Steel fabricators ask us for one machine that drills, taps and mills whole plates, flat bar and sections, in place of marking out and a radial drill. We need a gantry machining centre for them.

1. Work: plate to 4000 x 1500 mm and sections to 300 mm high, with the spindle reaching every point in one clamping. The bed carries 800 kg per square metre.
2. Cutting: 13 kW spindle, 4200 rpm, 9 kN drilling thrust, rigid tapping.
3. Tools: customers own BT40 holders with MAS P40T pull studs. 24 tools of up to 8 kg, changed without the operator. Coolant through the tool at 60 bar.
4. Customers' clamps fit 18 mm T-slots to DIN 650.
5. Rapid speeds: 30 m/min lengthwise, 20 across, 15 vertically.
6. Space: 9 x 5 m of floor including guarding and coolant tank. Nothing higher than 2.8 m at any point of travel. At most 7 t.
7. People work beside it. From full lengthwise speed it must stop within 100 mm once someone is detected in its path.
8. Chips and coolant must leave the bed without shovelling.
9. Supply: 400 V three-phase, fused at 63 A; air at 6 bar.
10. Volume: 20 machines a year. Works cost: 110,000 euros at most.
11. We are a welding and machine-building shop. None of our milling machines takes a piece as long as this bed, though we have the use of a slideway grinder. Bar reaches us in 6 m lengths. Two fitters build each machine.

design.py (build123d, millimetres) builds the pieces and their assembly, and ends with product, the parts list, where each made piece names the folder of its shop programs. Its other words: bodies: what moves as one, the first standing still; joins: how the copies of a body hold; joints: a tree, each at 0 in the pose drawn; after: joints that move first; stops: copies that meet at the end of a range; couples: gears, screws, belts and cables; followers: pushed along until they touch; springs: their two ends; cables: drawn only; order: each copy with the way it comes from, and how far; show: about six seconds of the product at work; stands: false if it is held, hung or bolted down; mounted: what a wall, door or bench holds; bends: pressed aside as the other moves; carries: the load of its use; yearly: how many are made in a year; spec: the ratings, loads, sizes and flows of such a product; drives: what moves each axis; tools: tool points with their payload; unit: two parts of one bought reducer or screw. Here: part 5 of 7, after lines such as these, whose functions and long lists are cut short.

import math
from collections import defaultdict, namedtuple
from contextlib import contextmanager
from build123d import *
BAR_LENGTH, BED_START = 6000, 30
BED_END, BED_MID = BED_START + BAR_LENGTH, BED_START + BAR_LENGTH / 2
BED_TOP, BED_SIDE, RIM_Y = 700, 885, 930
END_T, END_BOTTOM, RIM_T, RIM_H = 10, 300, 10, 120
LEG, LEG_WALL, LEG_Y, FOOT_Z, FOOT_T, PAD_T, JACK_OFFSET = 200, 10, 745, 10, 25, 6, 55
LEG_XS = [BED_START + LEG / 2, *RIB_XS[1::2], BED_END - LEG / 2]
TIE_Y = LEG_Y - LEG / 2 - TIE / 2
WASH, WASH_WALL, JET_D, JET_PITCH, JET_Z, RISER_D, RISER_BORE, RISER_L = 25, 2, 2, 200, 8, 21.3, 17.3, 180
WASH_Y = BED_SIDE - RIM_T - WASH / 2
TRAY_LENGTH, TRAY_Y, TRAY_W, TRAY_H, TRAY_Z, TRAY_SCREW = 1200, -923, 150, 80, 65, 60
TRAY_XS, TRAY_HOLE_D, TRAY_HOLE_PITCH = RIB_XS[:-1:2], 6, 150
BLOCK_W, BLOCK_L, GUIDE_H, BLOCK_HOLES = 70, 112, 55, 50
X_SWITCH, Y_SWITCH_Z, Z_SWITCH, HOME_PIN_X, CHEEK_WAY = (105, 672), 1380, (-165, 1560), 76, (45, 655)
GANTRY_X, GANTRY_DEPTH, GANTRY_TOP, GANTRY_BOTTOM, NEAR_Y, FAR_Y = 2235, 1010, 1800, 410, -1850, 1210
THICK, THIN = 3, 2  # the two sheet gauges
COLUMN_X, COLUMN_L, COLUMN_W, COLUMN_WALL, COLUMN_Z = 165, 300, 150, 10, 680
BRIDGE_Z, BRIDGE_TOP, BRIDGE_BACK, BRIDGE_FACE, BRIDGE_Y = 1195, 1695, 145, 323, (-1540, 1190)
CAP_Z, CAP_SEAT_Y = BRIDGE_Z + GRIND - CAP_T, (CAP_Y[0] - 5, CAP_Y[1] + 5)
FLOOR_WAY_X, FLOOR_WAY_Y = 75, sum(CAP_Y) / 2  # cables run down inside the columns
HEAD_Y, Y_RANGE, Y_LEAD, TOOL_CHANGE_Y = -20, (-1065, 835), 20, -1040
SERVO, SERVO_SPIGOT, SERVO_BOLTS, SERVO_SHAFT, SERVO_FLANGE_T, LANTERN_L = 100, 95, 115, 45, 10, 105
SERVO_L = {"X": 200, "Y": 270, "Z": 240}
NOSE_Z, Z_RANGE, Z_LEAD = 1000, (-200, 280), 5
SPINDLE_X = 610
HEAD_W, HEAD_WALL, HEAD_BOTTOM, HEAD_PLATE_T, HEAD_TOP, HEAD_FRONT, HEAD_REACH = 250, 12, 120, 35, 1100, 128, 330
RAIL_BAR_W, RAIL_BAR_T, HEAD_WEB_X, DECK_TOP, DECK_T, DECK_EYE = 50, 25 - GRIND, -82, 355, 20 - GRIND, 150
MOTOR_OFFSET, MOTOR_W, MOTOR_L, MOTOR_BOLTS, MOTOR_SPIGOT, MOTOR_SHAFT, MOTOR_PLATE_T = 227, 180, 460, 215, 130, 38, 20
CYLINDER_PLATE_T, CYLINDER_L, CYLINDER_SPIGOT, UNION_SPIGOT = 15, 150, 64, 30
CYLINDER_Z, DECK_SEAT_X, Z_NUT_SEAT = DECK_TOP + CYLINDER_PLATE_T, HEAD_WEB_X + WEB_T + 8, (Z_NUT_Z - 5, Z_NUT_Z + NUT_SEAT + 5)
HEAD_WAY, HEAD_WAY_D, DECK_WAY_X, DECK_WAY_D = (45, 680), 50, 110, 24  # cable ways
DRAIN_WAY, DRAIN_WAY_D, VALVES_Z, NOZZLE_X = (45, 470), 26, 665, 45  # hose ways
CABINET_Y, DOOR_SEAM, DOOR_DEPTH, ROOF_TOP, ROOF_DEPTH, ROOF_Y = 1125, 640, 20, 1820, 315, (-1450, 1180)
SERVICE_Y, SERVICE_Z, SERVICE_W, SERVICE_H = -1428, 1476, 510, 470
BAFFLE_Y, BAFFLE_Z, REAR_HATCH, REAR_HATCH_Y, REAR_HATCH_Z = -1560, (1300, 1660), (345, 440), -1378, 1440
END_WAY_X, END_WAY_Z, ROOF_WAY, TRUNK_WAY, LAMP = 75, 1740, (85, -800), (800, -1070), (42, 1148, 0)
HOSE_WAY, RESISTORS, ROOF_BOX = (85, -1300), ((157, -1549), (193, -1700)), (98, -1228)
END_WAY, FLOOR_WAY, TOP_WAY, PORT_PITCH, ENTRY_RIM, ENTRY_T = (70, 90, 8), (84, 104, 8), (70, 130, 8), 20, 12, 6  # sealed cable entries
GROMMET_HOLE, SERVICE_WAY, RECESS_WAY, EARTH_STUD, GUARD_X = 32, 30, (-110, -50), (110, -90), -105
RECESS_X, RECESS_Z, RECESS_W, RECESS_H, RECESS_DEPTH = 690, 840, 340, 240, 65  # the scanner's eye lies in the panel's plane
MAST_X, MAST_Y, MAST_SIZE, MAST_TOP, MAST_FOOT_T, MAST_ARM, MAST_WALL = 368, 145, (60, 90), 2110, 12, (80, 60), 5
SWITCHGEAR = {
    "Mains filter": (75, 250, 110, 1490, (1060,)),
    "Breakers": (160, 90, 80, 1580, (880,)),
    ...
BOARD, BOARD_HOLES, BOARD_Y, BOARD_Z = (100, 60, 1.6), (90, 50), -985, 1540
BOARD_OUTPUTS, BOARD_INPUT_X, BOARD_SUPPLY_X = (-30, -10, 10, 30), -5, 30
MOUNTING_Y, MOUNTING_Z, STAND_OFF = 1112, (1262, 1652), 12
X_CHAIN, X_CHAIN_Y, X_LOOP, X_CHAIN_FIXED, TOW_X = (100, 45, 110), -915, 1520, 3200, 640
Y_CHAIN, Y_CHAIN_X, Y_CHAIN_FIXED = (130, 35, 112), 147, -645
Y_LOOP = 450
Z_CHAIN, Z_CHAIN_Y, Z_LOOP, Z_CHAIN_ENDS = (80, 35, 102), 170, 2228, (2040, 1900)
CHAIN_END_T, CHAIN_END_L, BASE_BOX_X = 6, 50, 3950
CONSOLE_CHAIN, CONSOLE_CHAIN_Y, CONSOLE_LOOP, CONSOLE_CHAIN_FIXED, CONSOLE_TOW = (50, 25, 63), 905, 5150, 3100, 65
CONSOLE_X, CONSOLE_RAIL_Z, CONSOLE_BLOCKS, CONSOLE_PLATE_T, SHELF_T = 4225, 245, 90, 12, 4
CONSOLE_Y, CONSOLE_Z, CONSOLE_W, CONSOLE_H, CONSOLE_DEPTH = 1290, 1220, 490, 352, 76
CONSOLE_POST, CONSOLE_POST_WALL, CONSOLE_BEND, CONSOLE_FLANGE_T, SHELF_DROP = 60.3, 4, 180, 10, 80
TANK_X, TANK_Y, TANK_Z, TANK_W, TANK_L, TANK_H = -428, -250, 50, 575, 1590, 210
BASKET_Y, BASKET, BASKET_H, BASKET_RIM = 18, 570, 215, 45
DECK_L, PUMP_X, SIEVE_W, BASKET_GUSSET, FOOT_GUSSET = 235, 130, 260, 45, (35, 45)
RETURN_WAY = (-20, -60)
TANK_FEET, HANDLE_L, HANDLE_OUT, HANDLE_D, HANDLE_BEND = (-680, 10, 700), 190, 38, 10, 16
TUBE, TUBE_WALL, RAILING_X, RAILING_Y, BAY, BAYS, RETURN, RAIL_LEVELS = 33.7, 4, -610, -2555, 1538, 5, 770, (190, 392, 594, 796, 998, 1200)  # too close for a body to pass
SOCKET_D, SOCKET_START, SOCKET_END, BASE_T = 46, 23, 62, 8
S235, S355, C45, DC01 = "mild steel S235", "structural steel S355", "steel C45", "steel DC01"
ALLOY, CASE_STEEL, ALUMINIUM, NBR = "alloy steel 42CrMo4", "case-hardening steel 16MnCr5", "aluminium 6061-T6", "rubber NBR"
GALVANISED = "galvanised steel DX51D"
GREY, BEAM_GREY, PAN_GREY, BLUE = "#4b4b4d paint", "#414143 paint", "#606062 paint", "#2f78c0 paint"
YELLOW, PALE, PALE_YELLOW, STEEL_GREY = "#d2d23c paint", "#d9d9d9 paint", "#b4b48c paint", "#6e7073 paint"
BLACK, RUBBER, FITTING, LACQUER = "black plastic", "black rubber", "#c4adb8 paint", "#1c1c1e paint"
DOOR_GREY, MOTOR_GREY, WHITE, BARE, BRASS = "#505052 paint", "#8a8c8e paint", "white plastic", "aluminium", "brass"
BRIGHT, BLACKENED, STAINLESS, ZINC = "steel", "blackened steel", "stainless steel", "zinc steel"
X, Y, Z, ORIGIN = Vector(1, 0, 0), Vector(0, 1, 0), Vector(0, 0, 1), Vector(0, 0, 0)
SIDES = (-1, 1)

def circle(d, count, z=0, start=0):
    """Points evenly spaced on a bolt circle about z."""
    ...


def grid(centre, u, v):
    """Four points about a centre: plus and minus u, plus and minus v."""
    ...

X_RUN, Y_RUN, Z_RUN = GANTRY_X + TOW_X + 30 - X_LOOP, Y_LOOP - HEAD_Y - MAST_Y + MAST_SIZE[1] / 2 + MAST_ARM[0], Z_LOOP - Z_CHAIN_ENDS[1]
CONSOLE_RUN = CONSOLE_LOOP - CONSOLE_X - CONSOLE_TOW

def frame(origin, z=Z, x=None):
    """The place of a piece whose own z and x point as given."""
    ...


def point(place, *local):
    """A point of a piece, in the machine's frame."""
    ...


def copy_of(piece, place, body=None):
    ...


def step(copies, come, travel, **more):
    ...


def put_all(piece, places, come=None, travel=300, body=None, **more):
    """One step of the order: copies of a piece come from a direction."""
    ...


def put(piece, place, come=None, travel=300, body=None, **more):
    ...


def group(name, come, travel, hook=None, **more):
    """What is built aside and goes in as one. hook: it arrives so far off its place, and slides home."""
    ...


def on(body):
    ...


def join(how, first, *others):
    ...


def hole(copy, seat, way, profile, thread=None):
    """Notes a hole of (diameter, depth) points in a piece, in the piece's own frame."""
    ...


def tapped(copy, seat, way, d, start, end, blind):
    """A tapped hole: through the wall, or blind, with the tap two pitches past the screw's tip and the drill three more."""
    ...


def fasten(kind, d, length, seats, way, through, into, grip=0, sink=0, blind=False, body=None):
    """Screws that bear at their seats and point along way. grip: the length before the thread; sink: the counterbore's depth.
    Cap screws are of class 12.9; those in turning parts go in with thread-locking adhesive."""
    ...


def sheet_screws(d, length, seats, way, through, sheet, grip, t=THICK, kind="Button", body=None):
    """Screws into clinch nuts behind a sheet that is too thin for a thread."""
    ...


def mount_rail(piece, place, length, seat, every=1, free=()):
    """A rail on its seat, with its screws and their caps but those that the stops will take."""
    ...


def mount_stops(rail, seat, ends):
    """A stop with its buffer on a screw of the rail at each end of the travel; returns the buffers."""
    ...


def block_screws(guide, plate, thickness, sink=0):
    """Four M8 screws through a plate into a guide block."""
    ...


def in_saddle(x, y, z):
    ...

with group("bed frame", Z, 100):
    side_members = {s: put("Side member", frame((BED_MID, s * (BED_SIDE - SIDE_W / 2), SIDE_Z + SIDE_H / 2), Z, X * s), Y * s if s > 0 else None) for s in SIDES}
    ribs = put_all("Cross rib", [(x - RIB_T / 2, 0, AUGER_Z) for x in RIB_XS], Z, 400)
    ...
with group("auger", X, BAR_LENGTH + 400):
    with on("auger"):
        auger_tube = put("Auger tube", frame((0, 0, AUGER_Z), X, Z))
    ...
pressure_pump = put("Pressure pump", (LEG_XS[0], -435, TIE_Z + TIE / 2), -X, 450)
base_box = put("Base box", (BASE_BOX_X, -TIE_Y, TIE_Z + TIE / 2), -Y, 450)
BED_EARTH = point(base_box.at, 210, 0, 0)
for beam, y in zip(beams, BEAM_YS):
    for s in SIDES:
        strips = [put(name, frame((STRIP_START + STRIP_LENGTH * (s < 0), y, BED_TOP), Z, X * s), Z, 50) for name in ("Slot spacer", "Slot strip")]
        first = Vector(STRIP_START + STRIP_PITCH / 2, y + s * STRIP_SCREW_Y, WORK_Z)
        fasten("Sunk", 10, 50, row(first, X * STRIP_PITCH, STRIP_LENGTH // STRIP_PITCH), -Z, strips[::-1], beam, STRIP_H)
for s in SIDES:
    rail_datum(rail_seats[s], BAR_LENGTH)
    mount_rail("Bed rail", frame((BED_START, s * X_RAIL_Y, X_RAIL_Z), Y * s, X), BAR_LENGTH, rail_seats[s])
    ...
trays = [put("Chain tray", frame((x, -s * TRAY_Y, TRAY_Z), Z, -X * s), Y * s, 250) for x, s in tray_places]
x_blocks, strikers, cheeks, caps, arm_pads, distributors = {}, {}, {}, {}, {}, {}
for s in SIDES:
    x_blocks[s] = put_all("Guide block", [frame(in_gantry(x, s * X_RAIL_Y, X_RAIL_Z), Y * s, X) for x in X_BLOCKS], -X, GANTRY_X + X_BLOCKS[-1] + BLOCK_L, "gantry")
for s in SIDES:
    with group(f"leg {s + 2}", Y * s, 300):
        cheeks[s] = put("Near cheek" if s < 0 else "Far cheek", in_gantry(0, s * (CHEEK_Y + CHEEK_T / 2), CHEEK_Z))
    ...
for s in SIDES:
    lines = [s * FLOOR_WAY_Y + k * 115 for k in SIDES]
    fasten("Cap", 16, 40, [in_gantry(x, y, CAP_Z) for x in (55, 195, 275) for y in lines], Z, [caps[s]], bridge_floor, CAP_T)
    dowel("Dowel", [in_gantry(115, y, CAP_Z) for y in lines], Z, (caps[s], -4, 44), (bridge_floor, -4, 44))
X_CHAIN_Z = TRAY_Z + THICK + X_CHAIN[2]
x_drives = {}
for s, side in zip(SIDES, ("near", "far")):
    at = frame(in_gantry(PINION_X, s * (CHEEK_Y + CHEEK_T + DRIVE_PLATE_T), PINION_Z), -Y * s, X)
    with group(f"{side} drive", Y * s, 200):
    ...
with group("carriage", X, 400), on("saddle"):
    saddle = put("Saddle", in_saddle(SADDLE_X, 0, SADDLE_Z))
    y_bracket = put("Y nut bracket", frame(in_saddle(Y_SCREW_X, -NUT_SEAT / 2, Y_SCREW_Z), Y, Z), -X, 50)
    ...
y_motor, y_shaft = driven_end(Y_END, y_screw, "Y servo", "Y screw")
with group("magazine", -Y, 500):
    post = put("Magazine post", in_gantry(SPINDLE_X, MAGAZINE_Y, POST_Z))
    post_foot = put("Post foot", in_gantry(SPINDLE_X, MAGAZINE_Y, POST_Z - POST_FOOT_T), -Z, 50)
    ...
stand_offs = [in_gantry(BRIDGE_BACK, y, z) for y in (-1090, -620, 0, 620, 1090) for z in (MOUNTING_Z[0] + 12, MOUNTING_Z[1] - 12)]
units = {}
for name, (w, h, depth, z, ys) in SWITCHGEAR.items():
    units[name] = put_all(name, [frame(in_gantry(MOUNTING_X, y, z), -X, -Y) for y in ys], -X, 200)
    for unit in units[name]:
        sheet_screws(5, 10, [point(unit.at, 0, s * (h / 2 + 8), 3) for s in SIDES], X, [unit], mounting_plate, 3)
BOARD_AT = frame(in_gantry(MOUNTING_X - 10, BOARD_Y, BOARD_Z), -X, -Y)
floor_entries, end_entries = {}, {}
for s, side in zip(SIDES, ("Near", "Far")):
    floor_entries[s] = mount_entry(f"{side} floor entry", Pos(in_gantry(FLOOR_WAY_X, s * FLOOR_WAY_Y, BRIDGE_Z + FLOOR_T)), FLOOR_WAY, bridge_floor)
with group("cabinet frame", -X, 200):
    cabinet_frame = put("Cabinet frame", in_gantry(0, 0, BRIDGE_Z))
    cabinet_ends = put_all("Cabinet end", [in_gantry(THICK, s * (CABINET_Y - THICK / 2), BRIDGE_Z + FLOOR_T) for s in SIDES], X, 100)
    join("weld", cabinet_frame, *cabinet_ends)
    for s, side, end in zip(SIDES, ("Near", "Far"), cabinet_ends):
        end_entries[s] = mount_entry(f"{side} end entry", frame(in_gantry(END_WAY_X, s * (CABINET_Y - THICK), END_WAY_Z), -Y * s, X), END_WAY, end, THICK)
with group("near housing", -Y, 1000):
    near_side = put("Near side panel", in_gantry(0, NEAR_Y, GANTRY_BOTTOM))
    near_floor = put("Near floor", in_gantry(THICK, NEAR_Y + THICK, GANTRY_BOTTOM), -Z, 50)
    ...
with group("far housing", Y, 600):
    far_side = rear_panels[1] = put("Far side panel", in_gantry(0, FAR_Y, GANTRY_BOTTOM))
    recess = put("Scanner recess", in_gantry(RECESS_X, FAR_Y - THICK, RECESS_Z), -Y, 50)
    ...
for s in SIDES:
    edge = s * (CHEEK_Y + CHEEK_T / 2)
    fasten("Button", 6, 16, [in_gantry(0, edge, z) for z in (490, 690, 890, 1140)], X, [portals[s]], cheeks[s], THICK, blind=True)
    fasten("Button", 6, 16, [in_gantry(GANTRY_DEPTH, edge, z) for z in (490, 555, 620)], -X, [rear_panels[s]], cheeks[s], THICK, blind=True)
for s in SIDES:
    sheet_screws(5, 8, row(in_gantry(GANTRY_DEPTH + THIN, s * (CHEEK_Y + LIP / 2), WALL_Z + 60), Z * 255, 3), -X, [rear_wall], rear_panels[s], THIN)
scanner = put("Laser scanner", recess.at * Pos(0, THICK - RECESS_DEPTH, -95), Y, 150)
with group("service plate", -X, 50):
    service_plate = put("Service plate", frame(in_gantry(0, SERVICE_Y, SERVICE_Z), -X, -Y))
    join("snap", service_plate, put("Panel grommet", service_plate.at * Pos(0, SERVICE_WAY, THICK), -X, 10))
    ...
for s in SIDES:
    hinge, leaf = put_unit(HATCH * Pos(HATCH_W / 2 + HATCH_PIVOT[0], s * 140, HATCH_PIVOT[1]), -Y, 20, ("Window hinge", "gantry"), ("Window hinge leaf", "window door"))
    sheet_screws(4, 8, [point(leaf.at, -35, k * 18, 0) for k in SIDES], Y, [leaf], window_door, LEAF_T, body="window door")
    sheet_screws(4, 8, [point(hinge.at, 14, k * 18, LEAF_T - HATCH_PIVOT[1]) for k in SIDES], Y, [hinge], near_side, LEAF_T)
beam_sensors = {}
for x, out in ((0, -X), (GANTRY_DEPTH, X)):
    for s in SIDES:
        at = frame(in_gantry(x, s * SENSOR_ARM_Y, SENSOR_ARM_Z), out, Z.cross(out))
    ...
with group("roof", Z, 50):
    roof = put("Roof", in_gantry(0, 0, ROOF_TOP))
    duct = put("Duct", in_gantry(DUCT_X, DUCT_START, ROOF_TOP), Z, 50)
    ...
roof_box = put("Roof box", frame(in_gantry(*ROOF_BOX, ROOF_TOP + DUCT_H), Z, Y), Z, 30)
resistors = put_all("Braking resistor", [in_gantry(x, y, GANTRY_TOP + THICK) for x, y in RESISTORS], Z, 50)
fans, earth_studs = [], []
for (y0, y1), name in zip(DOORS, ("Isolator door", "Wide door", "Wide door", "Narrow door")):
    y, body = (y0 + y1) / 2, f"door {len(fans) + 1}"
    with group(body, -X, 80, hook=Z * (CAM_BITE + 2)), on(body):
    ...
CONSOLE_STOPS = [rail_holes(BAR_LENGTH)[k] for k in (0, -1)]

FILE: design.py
console_rail = mount_rail("Bed rail", frame((BED_START, BED_SIDE, CONSOLE_RAIL_Z), Y, X), BAR_LENGTH, track, 2, CONSOLE_STOPS)
console_blocks = put_all("Guide block", [frame((CONSOLE_X + s * CONSOLE_BLOCKS, BED_SIDE, CONSOLE_RAIL_Z), Y, X) for s in SIDES], X, BED_END - CONSOLE_X + 200, "console")
console_buffers = mount_stops(console_rail, track, CONSOLE_STOPS)
with on("console"):
    with group("console post", Y, 100):
        console_carriage = put("Console carriage", frame((CONSOLE_X, BED_SIDE + GUIDE_H, CONSOLE_RAIL_Z), Y, X))
        console_post = put("Console post", point(console_carriage.at, 0, 0, CONSOLE_PLATE_T), Y, 50)
        console_flange = put("Console flange", (CONSOLE_X, CONSOLE_Y, CONSOLE_Z - SHELF_T - CONSOLE_FLANGE_T), Z, 50)
        join("weld", console_post, console_carriage, console_flange)
    for guide in console_blocks:
        block_screws(guide, console_carriage, CONSOLE_PLATE_T)
    at = frame((CONSOLE_LOOP, CONSOLE_CHAIN_Y, TRAY_Z + THICK + CONSOLE_CHAIN[2]), Z, -X)
    console_chain, console_chain_end = step([copy_of("Console chain", at, "bed"), copy_of("Console chain end", at)], -X, CONSOLE_LOOP + 200)
    sheet_screws(5, 12, [Vector(CONSOLE_CHAIN_FIXED + 20, CONSOLE_CHAIN_Y + s * 9, TRAY_Z + THICK + 5) for s in SIDES], -Z, [console_chain], trays[len(TRAY_XS)], 5, body="bed")
    ear = point(at, CONSOLE_RUN - CHAIN_END_L / 2, CONSOLE_CHAIN_Y - BED_SIDE - GUIDE_H - CONSOLE_PLATE_T / 2, CONSOLE_CHAIN[2] + 0.1)
    fasten("Button", 5, 16, [ear + X * (s * 12) for s in SIDES], Z, [console_chain_end], console_carriage, CHAIN_END_T - 0.1, blind=True)
    shelf = put("Keyboard shelf", (CONSOLE_X, CONSOLE_Y, CONSOLE_Z), Z, 50)
    with group("console housing", Z, 50):
        housing = put("Console housing", frame((CONSOLE_X, CONSOLE_Y - CONSOLE_DEPTH / 2, CONSOLE_Z + CONSOLE_H / 2), Y, X))
        console_bar = put("Console bar", (CONSOLE_X, CONSOLE_Y, CONSOLE_Z + THIN), Y, 70)
        join("weld", housing, console_bar)
    fasten("Cap", 8, 25, [point(console_flange.at, s * 48, 0, 0) for s in SIDES], Z, [console_flange, shelf, housing], console_bar, CONSOLE_FLANGE_T + SHELF_T + THIN)
    screen = put("Touch screen", housing.at * Pos(0, 0, CONSOLE_DEPTH - 8), Y, 60)
    for s in SIDES:
        fasten("Button", 4, 10, [point(housing.at, s * CONSOLE_W / 2, k * 100, 50) for k in SIDES], -X * s, [housing], screen, THIN, blind=True)
    console_cover = put("Console cover", housing.at * Pos(0, 0, -THIN), -Y, 30)
    seats = [point(console_cover.at, u * (CONSOLE_W / 2 - 37), v * (CONSOLE_H / 2 - 37), 0) for u in (-1, 0, 1) for v in (-1, 0, 1) if u or v]
    sheet_screws(4, 6, seats, Y, [console_cover], housing, THIN, THIN)
    keyboard = put("Keyboard", shelf.at * Pos(55, 160, SHELF_T - SHELF_DROP), Z, 30)
    stop_station = put("Stop station", shelf.at * Pos(-200, 92, SHELF_T - SHELF_DROP), Z, 30)
    for unit, x in ((keyboard, 140), (stop_station, 24)):
        fasten("Button", 4, 10, [point(unit.at, s * x, 0, -SHELF_T) for s in SIDES], Z, [shelf], unit, SHELF_T, blind=True)


# The coolant tank stands free under the outlet pipe
TANK_TOP = TANK_Z + TANK_H
with group("tank", -X, 700):
    tub = put("Tank tub", (TANK_X, TANK_Y, TANK_Z))
    tank_ends = [put("Tank end", (TANK_X, TANK_Y + s * (TANK_L + THICK) / 2, TANK_Z + TANK_H / 2), Y * s, 50) for s in SIDES]
    join("weld", tub, *tank_ends)
    join("weld", tank_ends[0], put("Handle", (TANK_X, TANK_Y - TANK_L / 2 - THICK, TANK_Z + TANK_H / 2 + 10), -Y, 50))
    tank_brackets = []
    for s in SIDES:
        tank_brackets += put_all("Tank bracket", [frame((TANK_X + s * TANK_W / 2, TANK_Y + y, TANK_Z + 8), Z, -Y * s) for y in TANK_FEET], X * s, 50)
    join("weld", tub, *tank_brackets)
    for bracket in tank_brackets:
        join("weld", bracket, *put_all("Foot gusset", [bracket.at * frame((x, 5, 5), X, Y) for x in (-35, 35 - THICK)], Z, 60))
    put_all("Nut M10", [frame(point(bracket.at, 0, 23, 0), -Z) for bracket in tank_brackets], -Z, 10)
    put_all("Tank foot", [point(bracket.at, 0, 23, -TANK_Z - 8) for bracket in tank_brackets], -Z, 60)
    for bracket in tank_brackets:
        tapped(bracket, point(bracket.at, 0, 23, 5), -Z, 10, 0, 5, False)
    lid = put("Tank lid", (TANK_X, BASKET_Y - BASKET / 2 - 5, TANK_TOP), Z, 50)
    join("rests", lid, tub)
    deck = put("Pump deck", (TANK_X, TANK_Y + (TANK_L - DECK_L) / 2, TANK_TOP), Z, 50)
    sheet_screws(6, 10, grid(point(deck.at, 0, 0, THICK), X * (TANK_W / 2 - 18), Y * (DECK_L / 2 - 15)), -Z, [deck], tub, THICK)
    pump = put("Coolant pump", point(deck.at, PUMP_X, 0, THICK), Z, 200)
    sheet_screws(6, 16, [point(pump.at, p) for p in circle(108, 4, 8, 45)], -Z, [pump], deck, 8, kind="Cap")
    coolant_filter = put("Coolant filter", point(deck.at, 55 - TANK_W / 2, DECK_L / 2 - 60, THICK), Z, 150)
    sheet_screws(6, 12, [point(coolant_filter.at, s * 12, -34, 5) for s in SIDES], -Z, [coolant_filter], deck, 5, kind="Cap")
    with group("basket", Z, 250):
        basket = put("Basket", (TANK_X, BASKET_Y, TANK_TOP))
        basket_sides = [put("Basket side", point(basket.at, 0, s * (BASKET - THICK) / 2, BASKET_H / 2), Y * s, 50) for s in SIDES]
        join("weld", basket, *basket_sides)
        for s, side in zip(SIDES, basket_sides):
            join("weld", side, put("Handle", Pos(point(side.at, 0, s * THICK / 2, 0)) * Rot(0, 0, 90 + 90 * s), Y * s, 50))
        inner = THICK - BASKET / 2
        join("weld", basket, *put_all("Basket gusset", [basket.at * Rot(0, 0, 90 * k) * Pos(inner, inner, BASKET_H - THICK) for k in range(4)], Z, 20))
        for s in SIDES:
            sieve = put("Sieve", Pos(point(basket.at, s * (SIEVE_W + 1) / 2, 0, THICK)), path=[[0, 0, 20], [-s * 100, 0, 0], [0, 0, 250]])
            sheet_screws(5, 8, [point(sieve.at, 0, k * (SIEVE_W - 10), THIN) for k in SIDES], -Z, [sieve], basket, THIN)
    join("rests", basket, tub)


def railing_post(name, x, y, top, lower, turn, come):
    """A post with its base flange and six fittings, which grip by their own set screws; returns the fittings from the bottom up."""
    with group(name, come, 100):
        base = put("Base flange", (x, y, 0))
        post = put("Railing post", (x, y, BASE_T), Z, 100)
        fittings = [put(top if z == RAIL_LEVELS[-1] else lower, Pos(x, y, z) * Rot(0, 0, turn), Z, 1250 - z + 40) for z in RAIL_LEVELS]
        join("clamp", post, base, *fittings)
    return fittings


# The railing goes up bay by bay
posts = [railing_post("post 1", RAILING_X, RAILING_Y, "Top corner", "Rail corner", 0, Z)]
for k in range(1, BAYS + 1):
    rails = put_all("Long rail", [frame((RAILING_X + BAY * (k - 1) + SOCKET_START, RAILING_Y, z), X) for z in RAIL_LEVELS], X, 60)
    kinds = ("Top tee", "Rail cross", 0) if k < BAYS else ("Top corner", "Rail corner", 90)
    posts.append(railing_post(f"post {k + 1}", RAILING_X + BAY * k, RAILING_Y, *kinds, X))
    for rail, *ends in zip(rails, posts[-2], posts[-1]):
        join("clamp", rail, *ends)
for k in (0, BAYS):
    rails = put_all("Short rail", [frame((RAILING_X + BAY * k, RAILING_Y + SOCKET_START, z), Y) for z in RAIL_LEVELS], Y, 60)
    for rail, *ends in zip(rails, posts[k], railing_post(f"return post {k + 1}", RAILING_X + BAY * k, RAILING_Y + RETURN, "Top elbow", "Rail tee", 0, Y)):
        join("clamp", rail, *ends)


# ---------------------------------------------------------------- cables and hoses

CABLES = []
LOW_LANE, HIGH_LANE, FLOOR_LANE = BRIDGE_Z + 45, END_WAY_Z, GANTRY_BOTTOM + 45


def to(x=None, y=None, z=None, radius=0):
    """A corner on a cable's way: the coordinates that change, with x from the gantry's face."""
    return (None if x is None else GANTRY_X + x, y, z), radius


def cable(d, start, *way, body="gantry"):
    """Straight runs with round corners. The way lists corners, points, and the body that carries the cable from there on."""
    corners = [(body, start, 0)]
    for entry in way:
        if isinstance(entry, str):
            body = entry
        else:
            new, radius = (entry, 0) if isinstance(entry, Vector) else entry
            here = Vector(*[old if v is None else v for old, v in zip(corners[-1][1], new)])
            corners += [(body, here, radius or 4 * d)] * ((here - corners[-1][1]).length > 0.5)
    legs = [b[1] - a[1] for a, b in zip(corners, corners[1:])]
    through = [(corners[0][0], start, legs[0])]
    for k, (carrier, corner, radius) in enumerate(corners[1:-1]):
        reach = min(radius, legs[k].length / (2 if k else 1.1), legs[k + 1].length / (2 if k < len(legs) - 2 else 1.1))
        through += [(carrier, corner - legs[k].normalized() * reach, legs[k]), (carrier, corner + legs[k + 1].normalized() * reach, legs[k + 1])]
    through.append((body, corners[-1][1], legs[-1]))
    kept = [b for a, b in zip([None, *through], through) if not a or (a[1] - b[1]).length > 1]
    CABLES.append({"d": d, "finish": RUBBER, "through": [[carrier, [round(v, 1) for v in p], [round(v, 3) for v in leg.normalized()]] for carrier, p, leg in kept]})


def terminal(name, s, k=0, across=0):
    """A place on the upper (1) or lower (-1) terminals of a cabinet unit."""
    return point(units[name][k].at, across, s * SWITCHGEAR[name][1] / 2, 50)


def board_terminal(x, s):
    return point(BOARD_AT, x, s * (BOARD[1] / 2 - 3), 6)


def arrive(end):
    """The last corners of a cable that comes along a lane of the cabinet to a terminal."""
    return [to(x=end.X - GANTRY_X, y=end.Y), end]


def pierce(entry, d):
    """Takes the next free membrane of an entry plate; returns its place, with x from the gantry's face."""
    plate, free = entry
    port = point(plate.at, *free.pop(0), 0)
    hole(plate, port, point(plate.at, Z) - plate.at.position, [(d, 0), (d, ENTRY_T)])
    return port - X * GANTRY_X


def up_column(s, d):
    """From the floor of a housing up through the column into the cabinet's lower lane."""
    port = pierce(floor_entries[s], d)
    return [to(x=port.X, y=port.Y), to(z=max(LOW_LANE, port.Z + ENTRY_T + 3 * d), radius=3 * d)]


def through_end(s, d):
    """From beside the cabinet into its upper lane."""
    port = pierce(end_entries[s], d)
    return [to(z=port.Z), to(x=port.X), to(y=s * 900)]


def through_roof(d):
    """From the cabinet's upper lane into the duct."""
    port = pierce(roof_entry, d)
    return [to(z=HIGH_LANE - 10), to(x=port.X, y=port.Y), to(z=ROOF_TOP + 50, radius=3 * d)]

def through_x_chain(lane):
    middle = X_CHAIN[2] - X_CHAIN[1] / 2
    return [to(y=X_CHAIN_Y + lane), to(x=X_CHAIN_FIXED + 200 - GANTRY_X, z=X_CHAIN_Z - middle), to(x=X_LOOP - middle - GANTRY_X, radius=middle), to(z=X_CHAIN_Z + middle, radius=middle),
            "gantry", to(x=TRUNK_WAY[0] + lane), to(y=TRUNK_WAY[1]), to(z=FLOOR_LANE)]


def through_y_chain(lane):
    """From the duct to the chain's mouth under the mast's arm."""
    middle = Y_CHAIN[2] - Y_CHAIN[1] / 2
    return [to(Y_CHAIN_X + lane, Y_CHAIN_FIXED - 40, ROOF_TOP + Y_CHAIN[1] / 2), to(y=Y_LOOP + middle, radius=middle), to(z=ROOF_TOP + Y_CHAIN[2] + middle, radius=middle),
            "saddle", to(y=Y_LOOP - Y_RUN - 70)]


def from_box(lane):
    return in_saddle(280 + lane, MAST_Y - MAST_SIZE[1] / 2 - 20, MAST_TOP + 45)


def through_z_chain(lane):
    """From the saddle box, or past it under the mast's arm, to the side of the head."""
    middle, centre = Z_CHAIN[2] - Z_CHAIN[1] / 2, MAST_X + MAST_SIZE[0] / 2 + Z_CHAIN[2]
    return [to(x=280 + lane), to(y=HEAD_Y + 270), to(z=Z_CHAIN_ENDS[0] - 90), to(x=centre - middle), to(y=HEAD_Y + Z_CHAIN_Y + lane),
            to(z=Z_LOOP + middle, radius=middle), to(x=centre + middle, radius=middle), "head", to(z=Z_CHAIN_ENDS[1] - 70)]


def through_console_chain(lane):
    """From the base box under the bed, and from the chain's mouth up through the console's post."""
    middle, low = CONSOLE_CHAIN[2] - CONSOLE_CHAIN[1] / 2, TRAY_Z + THICK + CONSOLE_CHAIN[1] / 2
    return [to(y=-300 + 2 * lane), to(x=CONSOLE_CHAIN_FIXED - 200 - GANTRY_X), to(y=CONSOLE_CHAIN_Y + lane), to(x=CONSOLE_CHAIN_FIXED - 80 - GANTRY_X, z=low),
            to(x=CONSOLE_LOOP + middle - GANTRY_X, radius=middle), to(z=low + 2 * middle, radius=middle), "console", to(x=CONSOLE_X + 45 - GANTRY_X),
            to(x=CONSOLE_X + lane - GANTRY_X, y=BED_SIDE + 40), to(z=CONSOLE_RAIL_Z), to(y=CONSOLE_Y, radius=CONSOLE_BEND), to(z=CONSOLE_Z + 30)]


def out_of_head(dx, dz):
    """Through the head's lower hose way, and down its side."""
    return [to(x=SPINDLE_X + DRAIN_WAY[0] + dx, y=HEAD_Y + 65), to(z=NOSE_Z + DRAIN_WAY[1] + dz), to(y=HEAD_Y + HEAD_W / 2 + 25), to(y=HEAD_Y + HEAD_W / 2 + 10, z=NOSE_Z + 250)]


def into_head(dx, dz):
    return [to(x=SPINDLE_X + HEAD_WAY[0] + dx), to(z=NOSE_Z + HEAD_WAY[1] + dz)]


def servo_plugs(motor, length):
    """Diameter and place of a servo's power and encoder leads."""
    return (12, point(motor.at, 0, SERVO / 2 + 20, 65 - length)), (8, point(motor.at, 0, 64, 18 - length))


# From the base box: mains, the auxiliaries, and the console's safety and data lines go to the cabinet; the rest stays on the bed
ISOLATOR = point(isolator.at, 0, 0, -30)
cable(18, point(base_box.at, -100, -40, 55), *through_x_chain(-32), *up_column(-1, 18), to(x=42, y=990), to(z=HIGH_LANE), "door 1", to(x=14, y=ISOLATOR.Y + 72),
      to(z=ISOLATOR.Z), to(x=22, y=ISOLATOR.Y + 10), ISOLATOR + Y * 10, body="bed")
for d, x, lane, end in ((13, -50, -16, terminal("Motor starters", -1)), (10, 0, -4, terminal("Safety controller", -1)), (8, 25, 6, terminal("Control PC", -1, across=60))):
    cable(d, point(base_box.at, x, -40, 55), *through_x_chain(lane), *up_column(-1, d), *arrive(end), body="bed")
cable(9, point(base_box.at, 150, 0, 55), to(x=BED_END + END_T + 75 - GANTRY_X), to(y=point(auger_motor.at, 0, 170, 0).Y), point(auger_motor.at, 80, 170, 75), body="bed")
cable(9, point(base_box.at, -150, 20, 55), to(x=LEG_XS[0] + 330 - GANTRY_X), to(y=pressure_pump.at.position.Y, z=215), point(pressure_pump.at, 210, 0, 75), body="bed")
cable(9, point(base_box.at, -150, 0, 75), to(x=LEG_XS[1] - GANTRY_X), to(x=LEG_XS[0] + 400 - GANTRY_X, y=pump.at.position.Y), to(x=-90 - GANTRY_X), to(z=point(pump.at, 0, 0, 100).Z), point(pump.at, 44, 0, 100), body="bed")
for lane in (-6, 6):
    cable(8, point(base_box.at, 4 * lane, 40, 55), *through_console_chain(lane), body="bed")
cable(6, point(screen.at, -200, CONSOLE_H / 2 - 30, -15), to(z=CONSOLE_Z + 20), to(x=CONSOLE_X - GANTRY_X, y=CONSOLE_Y + 8), to(z=CONSOLE_Z + 30), body="console")
for start in (point(stop_station.at, 0, -30, 100), point(keyboard.at, 0, -70, 7)):
    cable(5, start, to(y=CONSOLE_Y + 60), to(z=CONSOLE_Z + 22), to(x=CONSOLE_X + 60 - GANTRY_X, y=CONSOLE_Y + 48), to(y=CONSOLE_Y), to(x=CONSOLE_X - GANTRY_X), to(z=CONSOLE_Z + 35), body="console")

# In the cabinet
DRIVES = [("Spindle drive", 0), *[("Servo drive", k) for k in range(5)]]
for d, start, lane, end in [
    (14, terminal("Mains filter", 1), HIGH_LANE, terminal("Breakers", 1)),
    (14, terminal("Breakers", -1, across=50), 1480, terminal("Contactor", -1, 1)),
    (14, terminal("Contactor", 1, 1), HIGH_LANE, terminal("Contactor", 1, 0, 12)),
    (14, terminal("Contactor", -1, 0), 1455, terminal("Branch breakers", 1)),
    (14, terminal("Branch breakers", -1, across=50), LOW_LANE, terminal("Spindle drive", -1)),
    *[(10, terminal("Branch breakers", -1), LOW_LANE + 14, terminal("Servo drive", -1, k)) for k in range(5)],
    (9, terminal("Branch breakers", -1, across=-50), LOW_LANE + 26, terminal("Motor starters", -1, across=-40)),
    (8, terminal("Breakers", -1, across=20), 1435, terminal("Power supply", 1)),
    (6, terminal("Power supply", -1), LOW_LANE + 10, terminal("Fuse module", -1)),
    (6, terminal("Fuse module", 1), 1430, terminal("Safety controller", -1, across=-25)),
    (6, terminal("Fuse module", -1, across=15), LOW_LANE + 10, terminal("Control PC", -1, across=-80)),
    (6, terminal("Fuse module", 1, across=30), 1410, terminal("Motor starters", -1, across=50)),
    *[(5, terminal("Fuse module", -1, across=25), LOW_LANE + 34, terminal(name, -1, k, 30)) for name, k in DRIVES],
    *[(5, terminal("Safety controller", 1, across=-25), HIGH_LANE + 30, terminal("Contactor", 1, k, -15)) for k in range(2)],
    *[(6, terminal("Safety controller", 1, across=25), HIGH_LANE - 55, terminal(name, 1, k, -28)) for name, k in DRIVES],
    *[(6, terminal(a, 1, i, 28), HIGH_LANE - 75, terminal(b, 1, k, -8)) for (a, i), (b, k) in zip(DRIVES, [*DRIVES[1:], ("Control PC", 0)])],
    *[(8, terminal("Servo drive", 1, k, 8), HIGH_LANE - 95, terminal("Servo drive", 1, k + 1)) for k in range(4)],
    (6, terminal("Control PC", 1, across=60), HIGH_LANE - 40, terminal("Motor starters", 1, across=40)),
    (6, terminal("Control PC", 1, across=-80), HIGH_LANE - 30, terminal("Safety controller", 1, across=12)),
    (6, terminal("Control PC", 1, across=80), HIGH_LANE - 70, board_terminal(BOARD_INPUT_X, 1)),
]:
    cable(d, start, to(z=lane), *arrive(end))
cable(6, terminal("Fuse module", -1, across=35), to(z=LOW_LANE), to(y=-1075), to(z=1620), *arrive(board_terminal(BOARD_SUPPLY_X, 1)))
cable(4, board_terminal(BOARD_OUTPUTS[1], -1), to(z=1440), to(x=20), to(z=HIGH_LANE + 20), *arrive(terminal("Safety controller", 1)))
cable(14, ISOLATOR - Y * 10, to(x=22), to(x=14, y=ISOLATOR.Y - 72), to(z=HIGH_LANE - 40), "gantry", to(x=45, z=HIGH_LANE + 15), to(y=1100), to(z=1300), *arrive(terminal("Mains filter", -1)), body="door 1")
for k, (fan, stud) in enumerate(zip(fans, earth_studs)):
    cable(4, point(fan.at, 51, 0, -12), to(y=fan.at.position.Y - 100), to(z=HIGH_LANE - 20), "gantry", to(x=10, z=HIGH_LANE), to(z=LOW_LANE + 20), to(x=40),
          *arrive(terminal("Fuse module", -1, across=-20)), body=fan.body)
    cable(4, point(stud.at, 0, 0, 8), to(x=-4), "gantry", to(x=16, z=HIGH_LANE + 15), to(y=BOARD_Y + 75), to(z=1400), *arrive(terminal("Earth bar", 1, across=10 * k - 45)), body=stud.body)
cable(6, terminal("Earth bar", -1), to(z=LOW_LANE + 30), to(x=20), to(y=1100), *arrive(terminal("Mains filter", -1, across=25)))
cable(6, point(base_box.at, 150, 20, 20), to(x=BED_EARTH.X - GANTRY_X, y=BED_EARTH.Y), BED_EARTH + Z * 6, body="bed")
cable(5, point(lamp.at, 0, 0, -12), *through_end(1, 5), to(y=BOARD_Y + 100), to(z=1440), *arrive(board_terminal(BOARD_OUTPUTS[3], -1)))
cable(6, terminal("Earth bar", 1, across=45), to(z=1400), to(y=stand_offs[0].Y), to(z=stand_offs[0].Z), stand_offs[0] - X * (STAND_OFF + THICK + 3))

# In the gantry
for k, s in enumerate(SIDES):
    for across, (d, plug) in zip((-18, 18), servo_plugs(x_drives["near" if s < 0 else "far"]["motor"], SERVO_L["X"])):
        cable(d, plug, to(z=FLOOR_LANE + 20), *up_column(s, d), *arrive(terminal("Servo drive", -1, k, across)))
    for x, way in ((0, [to(x=9), to(z=COLUMN_Z - 40)]), (GANTRY_DEPTH, [to(x=GANTRY_DEPTH - 25), to(z=FLOOR_LANE)])):
        cable(4, point(beam_sensors[x, s].at, 0, 0, -25), *way, *up_column(s, 4), *arrive(terminal("Safety controller", -1, across=25)))
for across, (d, plug) in zip((-18, 18), servo_plugs(y_motor, SERVO_L["Y"])):
    cable(d, plug, to(x=END_WAY_X + 50), *through_end(-1, d), *arrive(terminal("Servo drive", 1, 2, across)))
for d, start, end in ((10, point(magazine_motor.at, 0, 0, 179), terminal("Servo drive", 1, 4, -20)), (4, point(home_switch.at, -24, 0, 6), terminal("Control PC", 1))):
    cable(d, start, to(z=HIGH_LANE - 20), to(y=BAFFLE_Y - 60), to(x=END_WAY_X + 50), *through_end(-1, d), *arrive(end))
for resistor, drive in zip(resistors, (terminal("Spindle drive", 1, across=-60), terminal("Servo drive", 1, 0, 18))):
    cable(10, point(resistor.at, -50, 0, 0), *through_end(-1, 10), *arrive(drive))
cable(6, point(scanner.at, -51, 30, 45), to(x=RECESS_X - 110), to(y=FLOOR_WAY_Y - 25), to(x=340), to(z=COLUMN_Z - 40), *up_column(1, 6), *arrive(terminal("Safety controller", -1, across=12)))
cable(4, point(x_switch.at, -24, 0, 6), to(x=CHEEK_WAY[0], z=CHEEK_WAY[1]), to(y=-FLOOR_WAY_Y), *up_column(-1, 4), *arrive(terminal("Safety controller", -1, across=35)))
cable(6, point(guard_switch.at, 30, -10, 6), to(x=100, y=NEAR_Y + 60), to(y=NEAR_Y + 150), to(z=FLOOR_LANE), *up_column(-1, 6), *arrive(terminal("Safety controller", -1, across=-12)))
for button, unit in ((stop_button, "Safety controller"), *[(button, "Control PC") for button in buttons]):
    cable(5, point(button.at, 0, 0, -35), to(y=NEAR_Y + 100), to(x=200), to(z=FLOOR_LANE), *up_column(-1, 5), *arrive(terminal(unit, -1, across=-35)))
SERVICE_HOLE = point(service_plate.at, 0, SERVICE_WAY, 0)
for name, lead in (("Lubrication pump", (-37, -50, 30)), ("Pressure switch", (0, 57, 19))):
    cable(5, point(services[name].at, *lead), to(y=SERVICE_HOLE.Y, z=SERVICE_HOLE.Z), to(x=END_WAY_X), *through_end(-1, 5), *arrive(terminal("Control PC", 1, across=40)))

# Over the Y chain: motor cables run in one length to the Z servo and the spindle motor; only signal lines end in the saddle box
for d, across, lane, z_lane, x in ((16, 90, -38, -22, 0), (8, 45, -24, -9, -30)):
    cable(d, terminal("Spindle drive", 1, across=across), *through_roof(d), *through_y_chain(lane), *through_z_chain(z_lane),
          to(x=SPINDLE_X + MOTOR_OFFSET + x), to(y=HEAD_Y + MOTOR_W / 2 + 22), point(MOTOR, x, MOTOR_W / 2 + 22, 380))
for across, lane, (d, plug) in zip((-18, 18), (-12, 0), servo_plugs(z_motor, SERVO_L["Z"])):
    cable(d, terminal("Servo drive", 1, 3, across), *through_roof(d), *through_y_chain(lane), to(x=350), to(z=plug.Z), to(y=plug.Y), plug)
cable(12, terminal("Control PC", 1, across=-40), *through_roof(12), to(x=ROOF_BOX[0], y=ROOF_BOX[1]), roof_box.at.position)
INTO_BOX = [to(z=MAST_TOP + 45), to(y=Y_LOOP - Y_RUN)]
cable(10, terminal("Control PC", 1, across=-60), *through_roof(10), *through_y_chain(11), *INTO_BOX)
cable(7, board_terminal(BOARD_OUTPUTS[0], -1), to(z=1420), to(x=30), *through_roof(7), *through_y_chain(21), *INTO_BOX)
cable(4, terminal("Safety controller", 1, across=-12), *through_roof(4), *through_y_chain(54), *INTO_BOX)
for switch, x, y in ((y_switch, 300, HEAD_Y - 50), (z_switch, 280, HEAD_Y - 165)):
    cable(4, point(switch.at, -24, 0, 6), to(z=switch.at.position.Z + 70), to(y=y), to(z=ROOF_TOP + 80), to(x=x), *INTO_BOX, body="saddle")
cable(6, from_box(-1), *through_z_chain(-1), *into_head(14, 0), to(y=HEAD_Y), to(x=SPINDLE_X + DECK_WAY_X), to(z=NOSE_Z + 323), point(encoder.at, 72, 0, 323 - DECK_TOP), body="saddle")
cable(6, from_box(6), *through_z_chain(6), *into_head(0, -15), to(y=HEAD_Y + 38), to(x=SPINDLE_X + 20), point(cylinder.at, 20, 38, CYLINDER_L), body="saddle")
cable(4, point(cylinder.at, -20, 38, CYLINDER_L), to(z=NOSE_Z + 580), to(x=SPINDLE_X, y=HEAD_Y + 75), to(z=NOSE_Z + 700), point(booster.at, 38, -140, 52), body="head")
for s in SIDES:
    cable(4, point(cylinder.at, 20, s * 40, CYLINDER_L), to(z=NOSE_Z + VALVES_Z), to(y=HEAD_Y + s * 20), point(valves.at, s * 20, 0, 60), body="head")

# Coolant: the tank's pump feeds both wash pipes, and through the filter the pressure pump, whose relief valve returns to the tank.
# One hose runs through all three chains to the head's valves, which open it to the rotary union or to the nozzle.
ROUND_HOUSING = [to(y=BAFFLE_Y - 90), to(x=HOSE_WAY[0]), to(z=HIGH_LANE - 20), to(y=HOSE_WAY[1]), to(z=ROOF_TOP + 50)]
for s, riser in wash_risers.items():
    cable(22, point(pump.at, 75, 0, 32), to(x=-130 - GANTRY_X), to(x=-40 - GANTRY_X, y=pump.at.position.Y + 70 + s * 15, z=245), to(x=BED_MID - GANTRY_X), to(y=s * (LEG_Y - 100)),
          to(y=s * LEG_Y, z=345), to(y=s * WASH_Y), point(riser.at, 0, 0, -RISER_L), body="bed")
cable(16, point(pump.at, 0, 75, 32), to(y=pump.at.position.Y + 130), to(x=coolant_filter.at.position.X + 90 - GANTRY_X), to(z=TANK_TOP + 60, y=point(coolant_filter.at, 0, 100, 0).Y), point(coolant_filter.at, 23, 100, 57), body="bed")
cable(13, point(coolant_filter.at, 20, 0, 25), to(x=TANK_X - 60 - GANTRY_X), to(y=pump.at.position.Y - 85), to(x=-60 - GANTRY_X), to(z=point(pressure_pump.at, 0, 0, 70).Z), to(y=point(pressure_pump.at, 0, 30, 0).Y),
      point(pressure_pump.at, -95, 30, 70), body="bed")
cable(13, point(pressure_pump.at, -70, -35, 70), to(x=-95 - GANTRY_X), to(y=point(deck.at, *RETURN_WAY, 0).Y), to(z=TANK_TOP + 75), to(x=point(deck.at, *RETURN_WAY, 0).X - GANTRY_X), point(deck.at, *RETURN_WAY, 0), body="bed")
cable(13, point(pressure_pump.at, 0, -85, 70), to(y=-TIE_Y + 15), to(x=BASE_BOX_X - 185 - GANTRY_X), *through_x_chain(17), *ROUND_HOUSING, *through_y_chain(34),
      *through_z_chain(16), *into_head(-10, 10), to(y=HEAD_Y + 100), to(x=SPINDLE_X - 57, z=NOSE_Z + VALVES_Z), point(valves.at, 60, 0, 13), body="bed")
cable(13, point(valves.at, 0, 20, 13), to(z=NOSE_Z + 712), to(x=SPINDLE_X + 10), to(x=SPINDLE_X, z=NOSE_Z + 640), point(union.at, 0, 0, 85), body="head")
cable(10, point(valves.at, 45, -20, 13), to(z=NOSE_Z + 590), *out_of_head(0, 5), point(nozzle.at, 0, 10, 12), body="head")
cable(6, point(union.at, 35, 0, 18), to(x=SPINDLE_X + 62), to(y=HEAD_Y + 45), *out_of_head(6, -5), point(nozzle.at, 8, 10, 12), body="head")

# Air: regulator, booster, and its oil line to the cylinder. A branch goes to the valves, which blow the taper clean and purge the nose's seal.
cable(10, point(base_box.at, 50, -40, 55), *through_x_chain(30), *ROUND_HOUSING[:2], to(z=SERVICE_HOLE.Z + 200), to(y=SERVICE_HOLE.Y), to(z=SERVICE_HOLE.Z), to(x=-90), to(y=services["Air unit"].at.position.Y - 70, z=services["Air unit"].at.position.Z),
      to(x=-30), point(services["Air unit"].at, 24, 0, 27), body="bed")
cable(8, point(services["Air unit"].at, 0, 55, 28), to(z=SERVICE_HOLE.Z), to(y=SERVICE_HOLE.Y), to(x=HOSE_WAY[0] + 20), to(z=HIGH_LANE), to(y=HOSE_WAY[1]), to(z=ROOF_TOP + 50), *through_y_chain(47),
      *through_z_chain(27), *into_head(5, 16), to(y=HEAD_Y + 20), to(x=SPINDLE_X - 20), point(booster.at, 20, -140, 52))
cable(8, point(booster.at, 0, 175, 54), to(z=NOSE_Z + HEAD_TOP + 10), to(x=SPINDLE_X + 62), to(y=HEAD_Y - 70, z=NOSE_Z + 560), to(y=HEAD_Y + 95), to(x=SPINDLE_X, z=NOSE_Z + CYLINDER_Z + 110), point(cylinder.at, 0, 60, 110), body="head")
cable(6, point(booster.at, -30, -140, 52), to(z=NOSE_Z + 715), to(x=SPINDLE_X - 57), point(valves.at, -30, 20, 13), body="head")
cable(4, point(valves.at, 30, -20, 13), to(z=NOSE_Z + 615), *out_of_head(-6, -6), to(x=SPINDLE_X + 12), to(z=purge_fitting.at.position.Z + 40), point(purge_fitting.at, 0, 0, 45), point(purge_fitting.at, 0, 0, 16), body="head")
cable(6, point(services["Air unit"].at, -24, 0, 27), to(y=services["Air unit"].at.position.Y + 45), to(z=SERVICE_Z - 200), to(y=services["Pressure switch"].at.position.Y), point(services["Pressure switch"].at, 0, -32, 19))

# Way oil: from the pump to a distributor on each leg, and over the Y chain to the saddle's
FROM_OILER = [point(services["Lubrication pump"].at, -20, -50, 50), to(y=SERVICE_HOLE.Y - 8, z=SERVICE_HOLE.Z), to(x=50)]
for s, distributor in distributors.items():
    end = point(distributor.at, 40, 0, 8)
    cable(4, *FROM_OILER, to(z=1260), to(y=BRIDGE_Y[0] - 30), to(z=CAP_Z - 10), to(x=BRIDGE_FACE + 8), to(y=s * 1100), to(z=end.Z), to(y=end.Y), end)
end = point(saddle_distributor.at, 40, 0, 8)
cable(4, *FROM_OILER, to(z=HIGH_LANE - 30), to(x=HOSE_WAY[0] - 20, y=HOSE_WAY[1]), to(z=ROOF_TOP + 50), *through_y_chain(-51), to(x=255), to(z=ROOF_TOP + 70), to(x=end.X - GANTRY_X), to(y=end.Y), end)

# ---------------------------------------------------------------- bill of materials

# Made: material, finish
MADE = {
    "Levelling pad": (S235, BLACKENED),
    "Foot plate": (S235, GREY),
    "Leg channel": (S235, GREY),
    "Long tie": (S235, GREY),
    "Cross tie": (S235, GREY),
    "Side member": (S355, GREY),
    "Wash pipe": (S235, GREY),
    "Wash riser": (S235, GREY),
    "Cross rib": (S355, GREY),
    "Chip pan": (S235, PAN_GREY),
    "Wear bar": (S355, BRIGHT),
    "End plate": (S235, GREY),
    "End rim": (S235, GREY),
    "Bed beam": (S355, BEAM_GREY),
    "Beam web": (S355, GREY),
    "Rim angle": (S235, GREY),
    "X rail seat": (S235, GREY),
    "Rack seat": (S235, GREY),
    "Console track": (S235, GREY),
    "Tray bracket": (S235, GREY),
    "Chain tray": (S235, GREY),
    "Slot spacer": (S235, BRIGHT),
    "Slot strip": (C45, BRIGHT),
    "Work stop": (C45, BLACKENED),
    "Outlet flange": (S235, GREY),
    "Flange gasket": (NBR, RUBBER),
    "Outlet pipe": (S235, PAN_GREY),
    "Auger tube": (S235, PAN_GREY),
    "Rail stop": (S235, BLACKENED),
    "Buffer block": (S235, GREY),
    "Stop sleeve": (ALLOY, BLACKENED),
    "Trip dog": (S235, GREY),
    "Buffer": (NBR, RUBBER),
    "Tank tub": (S235, GREY),
    "Tank end": (S235, GREY),
    "Tank lid": (S235, GREY),
    "Pump deck": (S235, GREY),
    "Basket": (S235, GREY),
    "Basket side": (S235, GREY),
    "Basket gusset": (S235, GREY),
    "Foot gusset": (S235, GREY),
    "Handle": (S235, GREY),
    "Tank bracket": (S235, ZINC),
    "Railing post": (S355, YELLOW),
    "Long rail": (S235, YELLOW),
    "Short rail": (S235, YELLOW),
    "Near cheek": (S355, BLUE),
    "Far cheek": (S355, BLUE),
    "Column": (S355, BLUE),
    "Column cap": (S355, BLUE),
    "Arm pad": (S235, BLUE),
    "Bridge floor": (S355, GREY),
    "Bridge face": (S355, GREY),
    "Bridge back": (S355, GREY),
    "Bridge top": (S355, GREY),
    "Bridge web": (S355, GREY),
    "Bridge diagonal": (S355, GREY),
    "Y rail seat": (S235, GREY),
    "Magazine pad": (S235, GREY),
    "Tow bracket": (S235, GREY),
    "Drive plate": (S355, BLACKENED),
    "Pinion washer": (S235, BLACKENED),
    "Bearing block": (C45, BLACKENED),
    "Tail block": (C45, BLACKENED),
    "Tail washer": (S235, BLACKENED),
    "Lantern": (ALUMINIUM, BARE),
    "Y nut bracket": (C45, BLACKENED),
    "Z nut bracket": (C45, BLACKENED),
    "Saddle": (S355, GREY),
    "Saddle cover": (DC01, BLUE),
    "Mast foot": (S235, PALE),
    "Mast": (S235, PALE),
    "Mast arm": (S235, GREY),
    "Head floor": (S355, PAN_GREY),
    "Head side": (S355, GREY),
    "Rail bar": (S235, GREY),
    "Head web": (S355, GREY),
    "Head deck": (S355, GREY),
    "Z trip dog": (S235, GREY),
    "Head back": (S355, GREY),
    "Head tie": (S235, GREY),
    "Head cover": (DC01, BLUE),
    "Head side cover": (DC01, BLUE),
    "Belt guard": (DC01, GREY),
    "Chain bracket": (S235, GREY),
    "Motor plate": (S355, BLACKENED),
    "Motor cover": (DC01, BLUE),
    "Pulley flange": (S235, BLACKENED),
    "Spindle shaft": (CASE_STEEL, BRIGHT),
    "Drive key": (C45, BLACKENED),
    "Cartridge": (ALLOY, BRIGHT),
    "Front cap": (C45, BRIGHT),
    "Front ring": (C45, BRIGHT),
    "Rear cap": (C45, BRIGHT),
    "Bearing spacer": (C45, BRIGHT),
    "Drawbar": (ALLOY, BRIGHT),
    "Drawbar nut": (ALLOY, BLACKENED),
    "Cylinder plate": (S235, BLACKENED),
    "Magazine disc": (ALUMINIUM, BARE),
    "Post foot": (S235, GREY),
    "Magazine post": (S235, GREY),
    "Magazine arm": (S235, GREY),
    "Arm flange": (S235, GREY),
    "Cabinet frame": (S235, BLUE),
    "Cabinet end": (S235, BLUE),
    "Cabinet back": (S235, BLUE),
    "Mounting plate": (GALVANISED, ZINC),
    "Wide door": (DC01, DOOR_GREY),
    "Narrow door": (DC01, DOOR_GREY),
    "Isolator door": (DC01, DOOR_GREY),
    "Interface board": ("FR4", "green"),
    "Roof": (DC01, BLUE),
    "Duct": (DC01, BLUE),
    "Duct end": (DC01, BLUE),
    "Portal panel": (S235, BLUE),
    "Far deflector": (DC01, BLUE),
    "Near deflector": (DC01, BLUE),
    "Near front panel": (S235, BLUE),
    "Near side panel": (S235, BLUE),
    "Near rear panel": (S235, BLUE),
    "Rear hatch": (S235, BLUE),
    "Near floor": (S235, BLUE),
    "Near roof": (S235, BLUE),
    "Baffle": (S235, BLUE),
    "Far side panel": (S235, BLUE),
    "Scanner recess": (S235, BLUE),
    "Recess side": (S235, BLUE),
    "Rear wall": (DC01, DOOR_GREY),
    "Curtain angle": (S235, GREY),
    "Curtain": ("PVC", "clear"),
    "Curtain bar": (S235, GREY),
    "Service plate": (S235, BLUE),
    "Window door": (S235, BLUE),
    "Window pane": ("PC", "clear"),
    "Window frame": (S235, STEEL_GREY),
    "Sensor arm foot": (S235, YELLOW),
    "Sensor arm": (S235, YELLOW),
    "Arm cap": (S235, YELLOW),
    "Arm flag": (S235, YELLOW),
    "Console carriage": (S235, PALE),
    "Console post": (S235, PALE),
    "Console flange": (S235, LACQUER),
    "Keyboard shelf": (S235, BLUE),
    "Console bar": (S235, BLUE),
    "Console housing": (DC01, BLUE),
    "Console cover": (DC01, BLUE),
}

# Bought: what is ordered, finish, grams (0: a standard part), material
BOUGHT = {
    "T-nut": ("T-slot nut DIN 508 M16 x 18", BLACKENED, 70),
    "Column clamp": ("quick-acting column clamp with lever, for T-slot 18", STEEL_GREY, 3200),
    "Auger flight": ("conveyor spiral 110 x 34, pitch 100, 5 thick, 1200 long, S235", BLACKENED, 4000, S235),
    "Auger gear motor": ("bevel gear motor 0.37 kW 400 V, 14 rpm, 150 N m", STEEL_GREY, 13000),
    "Auger drive shaft": ("bevel gear motor 0.37 kW 400 V, 14 rpm, 150 N m", BRIGHT, 900),
    "Pressure pump": ("coolant piston pump 60 bar, 8 l/min, with motor 400 V 1.1 kW and relief valve", PALE_YELLOW, 14000),
    "Bed rail": ("profile rail HGR35, 6000 long", BRIGHT, 37800),
    "Y rail": ("profile rail HGR35, 2440 long", BRIGHT, 15400),
    "Z rail": ("profile rail HGR35, 920 long", BRIGHT, 5800),
    "Guide block": ("linear guide block HGH35CA, preloaded, with wipers", BRIGHT, 1450),
    "Rail cap": ("cap C8 for a profile rail's screw hole", "green plastic", 0.6, "acetal (POM)"),
    "X buffer": ("cellular polyurethane crane buffer 50 x 75, 300 J at 12 kN, with M10 stud", BLACK, 130),
    "Rack": ("helical rack and pinion set, module 2, 30 teeth, hardened and ground", BLACKENED, 22000),
    "Sieve": ("woven wire sieve panel 260 x 520, mesh 0.5, with a rolled rim", STAINLESS, 1100),
    "Tank foot": ("levelling foot M10 x 75, base 30", BLACK, 70),
    "Coolant pump": ("immersion pump 400 V 0.55 kW, 110 l/min at 1.2 bar, with float switch and outlet tee", STEEL_GREY, 8500),
    "Coolant filter": ("in-line filter 25 um with head and gauge ports", PALE_YELLOW, 2400),
    "Top tee": ("tube clamp fitting 33.7, three-socket tee", FITTING, 520),
    "Rail cross": ("tube clamp fitting 33.7, two-socket cross", FITTING, 430),
    "Top corner": ("tube clamp fitting 33.7, three-way elbow", FITTING, 510),
    "Rail corner": ("tube clamp fitting 33.7, side-outlet tee", FITTING, 420),
    "Top elbow": ("tube clamp fitting 33.7, elbow", FITTING, 390),
    "Rail tee": ("tube clamp fitting 33.7, short tee", FITTING, 290),
    "Base flange": ("tube clamp fitting 33.7, railing base flange", FITTING, 850),
    "Dowel": ("ISO2338 12x40", BRIGHT, 0),
    "Short dowel": ("ISO2338 12x30", BRIGHT, 0),
    "Datum pin": ("ISO2338 5x16", BRIGHT, 0),
    "Reducer": ("right-angle planetary reducer 20:1, size 115, 260 N m, 5 arcmin, with input clamp hub", STEEL_GREY, 9000),
    "Reducer output": ("right-angle planetary reducer 20:1, size 115, 260 N m, 5 arcmin, with input clamp hub", BRIGHT, 2200),
    "Reducer input": ("right-angle planetary reducer 20:1, size 115, 260 N m, 5 arcmin, with input clamp hub", BRIGHT, 400),
    "Pinion": ("helical rack and pinion set, module 2, 30 teeth, hardened and ground", BRIGHT, 450),
    "Servo": ("AC servo motor 2.5 kW 400 V, 7.96 N m, 23.9 peak, 3000 rpm, absolute encoder", LACQUER, 6000),
    "Y servo": ("AC servo motor 2 kW 400 V, 12.7 N m, 38 peak, 1500 rpm, absolute encoder", LACQUER, 8600),
    "Brake servo": ("AC servo motor 2.5 kW 400 V, 7.96 N m, 23.9 peak, 3000 rpm, absolute encoder, 24 V spring-applied brake of 9 N m", STEEL_GREY, 7900),
    "Servo shaft": ("AC servo motor 2.5 kW 400 V, 7.96 N m, 23.9 peak, 3000 rpm, absolute encoder", BRIGHT, 800),
    "Y servo shaft": ("AC servo motor 2 kW 400 V, 12.7 N m, 38 peak, 1500 rpm, absolute encoder", BRIGHT, 800),
    "Brake servo shaft": ("AC servo motor 2.5 kW 400 V, 7.96 N m, 23.9 peak, 3000 rpm, absolute encoder, 24 V spring-applied brake of 9 N m", BRIGHT, 800),
    "Thrust inner ring": ("ball screw support bearing 30TAC62, 60 degrees, sealed", BRIGHT, 70),
    "Thrust outer ring": ("ball screw support bearing 30TAC62, 60 degrees, sealed", BRIGHT, 155),
    "Tail inner ring": ("BEARING 6205", BRIGHT, 0),
    "Tail outer ring": ("BEARING 6205", BRIGHT, 0),
    "Screw lock nut": ("precision lock nut M30 x 1.5, with locking screw", BLACKENED, 110),
    "Y ball screw": ("ball screw 40 x 20, C5, ends machined, with flanged nut", BRIGHT, 19000),
    "Z ball screw": ("ball screw 40 x 5, C5, end machined, with flanged nut", BRIGHT, 5900),
    "Y ball nut": ("ball screw 40 x 20, C5, ends machined, with flanged nut", BRIGHT, 1300),
    "Z ball nut": ("ball screw 40 x 5, C5, end machined, with flanged nut", BRIGHT, 1300),
    "Coupling": ("metal bellows coupling 30 N m, clamp hubs 24 / 24", BARE, 400),
    "Proximity switch": ("inductive proximity switch 24 V PNP, range 8, flat block with turnable head and plug", BLACK, 60),
    "Oil distributor": ("metering manifold for way oil, 8 outlets", BRASS, 180),
    "Grommet": ("split cable plug for a hole of 24, cable 6", RUBBER, 7, "rubber NBR"),
    "Washer M10": ("heavy washer DIN 7349, 10.5 x 25 x 4", BLACKENED, 13),
    "Spindle motor": ("asynchronous spindle servo motor 13 kW 400 V, 83 N m at 1500 rpm, 6000 rpm, with encoder and fan", MOTOR_GREY, 70000),
    "Spindle motor shaft": ("asynchronous spindle servo motor 13 kW 400 V, 83 N m at 1500 rpm, 6000 rpm, with encoder and fan", BRIGHT, 3300),
    "Belt": ("toothed belt 8M, 840 long, 21 wide, carbon cord", RUBBER, 90, "rubber CR"),
    "Motor pulley": ("HTD pulley 40-8M, 30 wide, steel, one flange, bore 38 H7 with keyway", BLACKENED, 1900),
    "Spindle pulley": ("HTD pulley 56-8M, 30 wide, steel, balanced, bore 60 H7 with keyway", BLACKENED, 3400),
    "Pulley key": ("parallel key DIN 6885 A 14 x 9 x 40", BRIGHT, 37),
    "Front inner ring": ("angular contact spindle bearing 7014 P4, greased, with non-contact seals", BRIGHT, 220),
    "Rear inner ring": ("cylindrical roller bearing N1014 P4", BRIGHT, 250),
    "Front outer ring": ("angular contact spindle bearing 7014 P4, greased, with non-contact seals", BRIGHT, 380),
    "Rear outer ring": ("cylindrical roller bearing N1014 P4", BRIGHT, 370),
    "Bearing lock nut": ("lock nut M70 x 2, 92 x 12, with locking screw", BLACKENED, 240),
    "Pulley lock nut": ("lock nut M55 x 2, 75 x 11, with locking screw", BLACKENED, 160),
    "Encoder wheel": ("spindle encoder wheel, 256 teeth, bore 60", BRIGHT, 330),
    "Encoder head": ("magnetic read head for a spindle encoder wheel, 1 Vpp, with plug", BLACK, 60),

    "Disc springs": ("stack of 80 disc springs 34 x 16.3 x 2, nested in pairs, with shim: 196 free, 178 fitted, 8.5 kN, 11.6 kN released", BLACKENED, 890),
    "Gripper": ("four-petal gripper for BT40 pull studs, M16 x 1.5, with captive coolant tube", BRIGHT, 32),
    "Gripper petal": ("four-petal gripper for BT40 pull studs, M16 x 1.5, with captive coolant tube", BRIGHT, 9),
    "Gripper tube": ("four-petal gripper for BT40 pull studs, M16 x 1.5, with captive coolant tube", STAINLESS, 17),
    "O-ring": ("ORING 7.5x1.5", RUBBER, 0, "rubber FKM"),
    "Tool": ("BT40 holder with MAS P40T pull stud and through-coolant drill 22", BRIGHT, 1500),
    "Release cylinder": ("hollow-piston hydraulic tool release cylinder, 15 kN, stroke 10.5, spring return, with clamp and release switches", LACQUER, 4400),
    "Release piston": ("hollow-piston hydraulic tool release cylinder, 15 kN, stroke 10.5, spring return, with clamp and release switches", BRIGHT, 1000),
    "Rotary union": ("rotary union for coolant, 70 bar, 10000 rpm, flanged, with drain port, for 10 of drawbar stroke", BARE, 600),
    "Union rotor": ("rotary union for coolant, 70 bar, 10000 rpm, flanged, with drain port, for 10 of drawbar stroke", BRIGHT, 270),
    "Booster": ("air-oil pressure booster 6 to 90 bar with 24 V valve", LACQUER, 4800),
    "Coolant valves": ("manifold with two coolant valves 24 V 8 W 70 bar, a piloted air blast with check valve, and a purge air restrictor", LACQUER, 1100),
    "Flood nozzle": ("swivel coolant nozzle on a block, with a drain passage", STAINLESS, 220),
    "Purge fitting": ("push-in fitting M5 for tube 4", BRASS, 4),
    "Fork": ("BT40 tool fork, steel, with orientation key and spring clip", BLACKENED, 330),
    "Fork spring": ("BT40 tool fork, steel, with orientation key and spring clip", BLACKENED, 55, "spring steel"),
    "Magazine drive": ("servo gear motor 400 W with 50:1 flange planetary reducer, 55 N m, absolute encoder", LACQUER, 4200),
    "Magazine drive flange": ("servo gear motor 400 W with 50:1 flange planetary reducer, 55 N m, absolute encoder", BRIGHT, 1200),
    "Door hinge": ("friction torque hinge 400 long, 30 N m, with detent and stop at 90 degrees", BLACKENED, 400),
    "Door hinge leaf": ("friction torque hinge 400 long, 30 N m, with detent and stop at 90 degrees", BLACKENED, 300),
    "Latch housing": ("quarter-turn latch M22 x 18, slotted insert, with detent", BLACK, 25),
    "Latch insert": ("quarter-turn latch M22 x 18, slotted insert, with detent", BLACK, 20),
    "Door cam": ("cam 34 long for a quarter-turn latch, grip 23", ZINC, 20),
    "Window cam": ("cam 34 long for a quarter-turn latch, grip 6", ZINC, 20),
    "Earth stud": ("STUD M5x10", ZINC, 0),
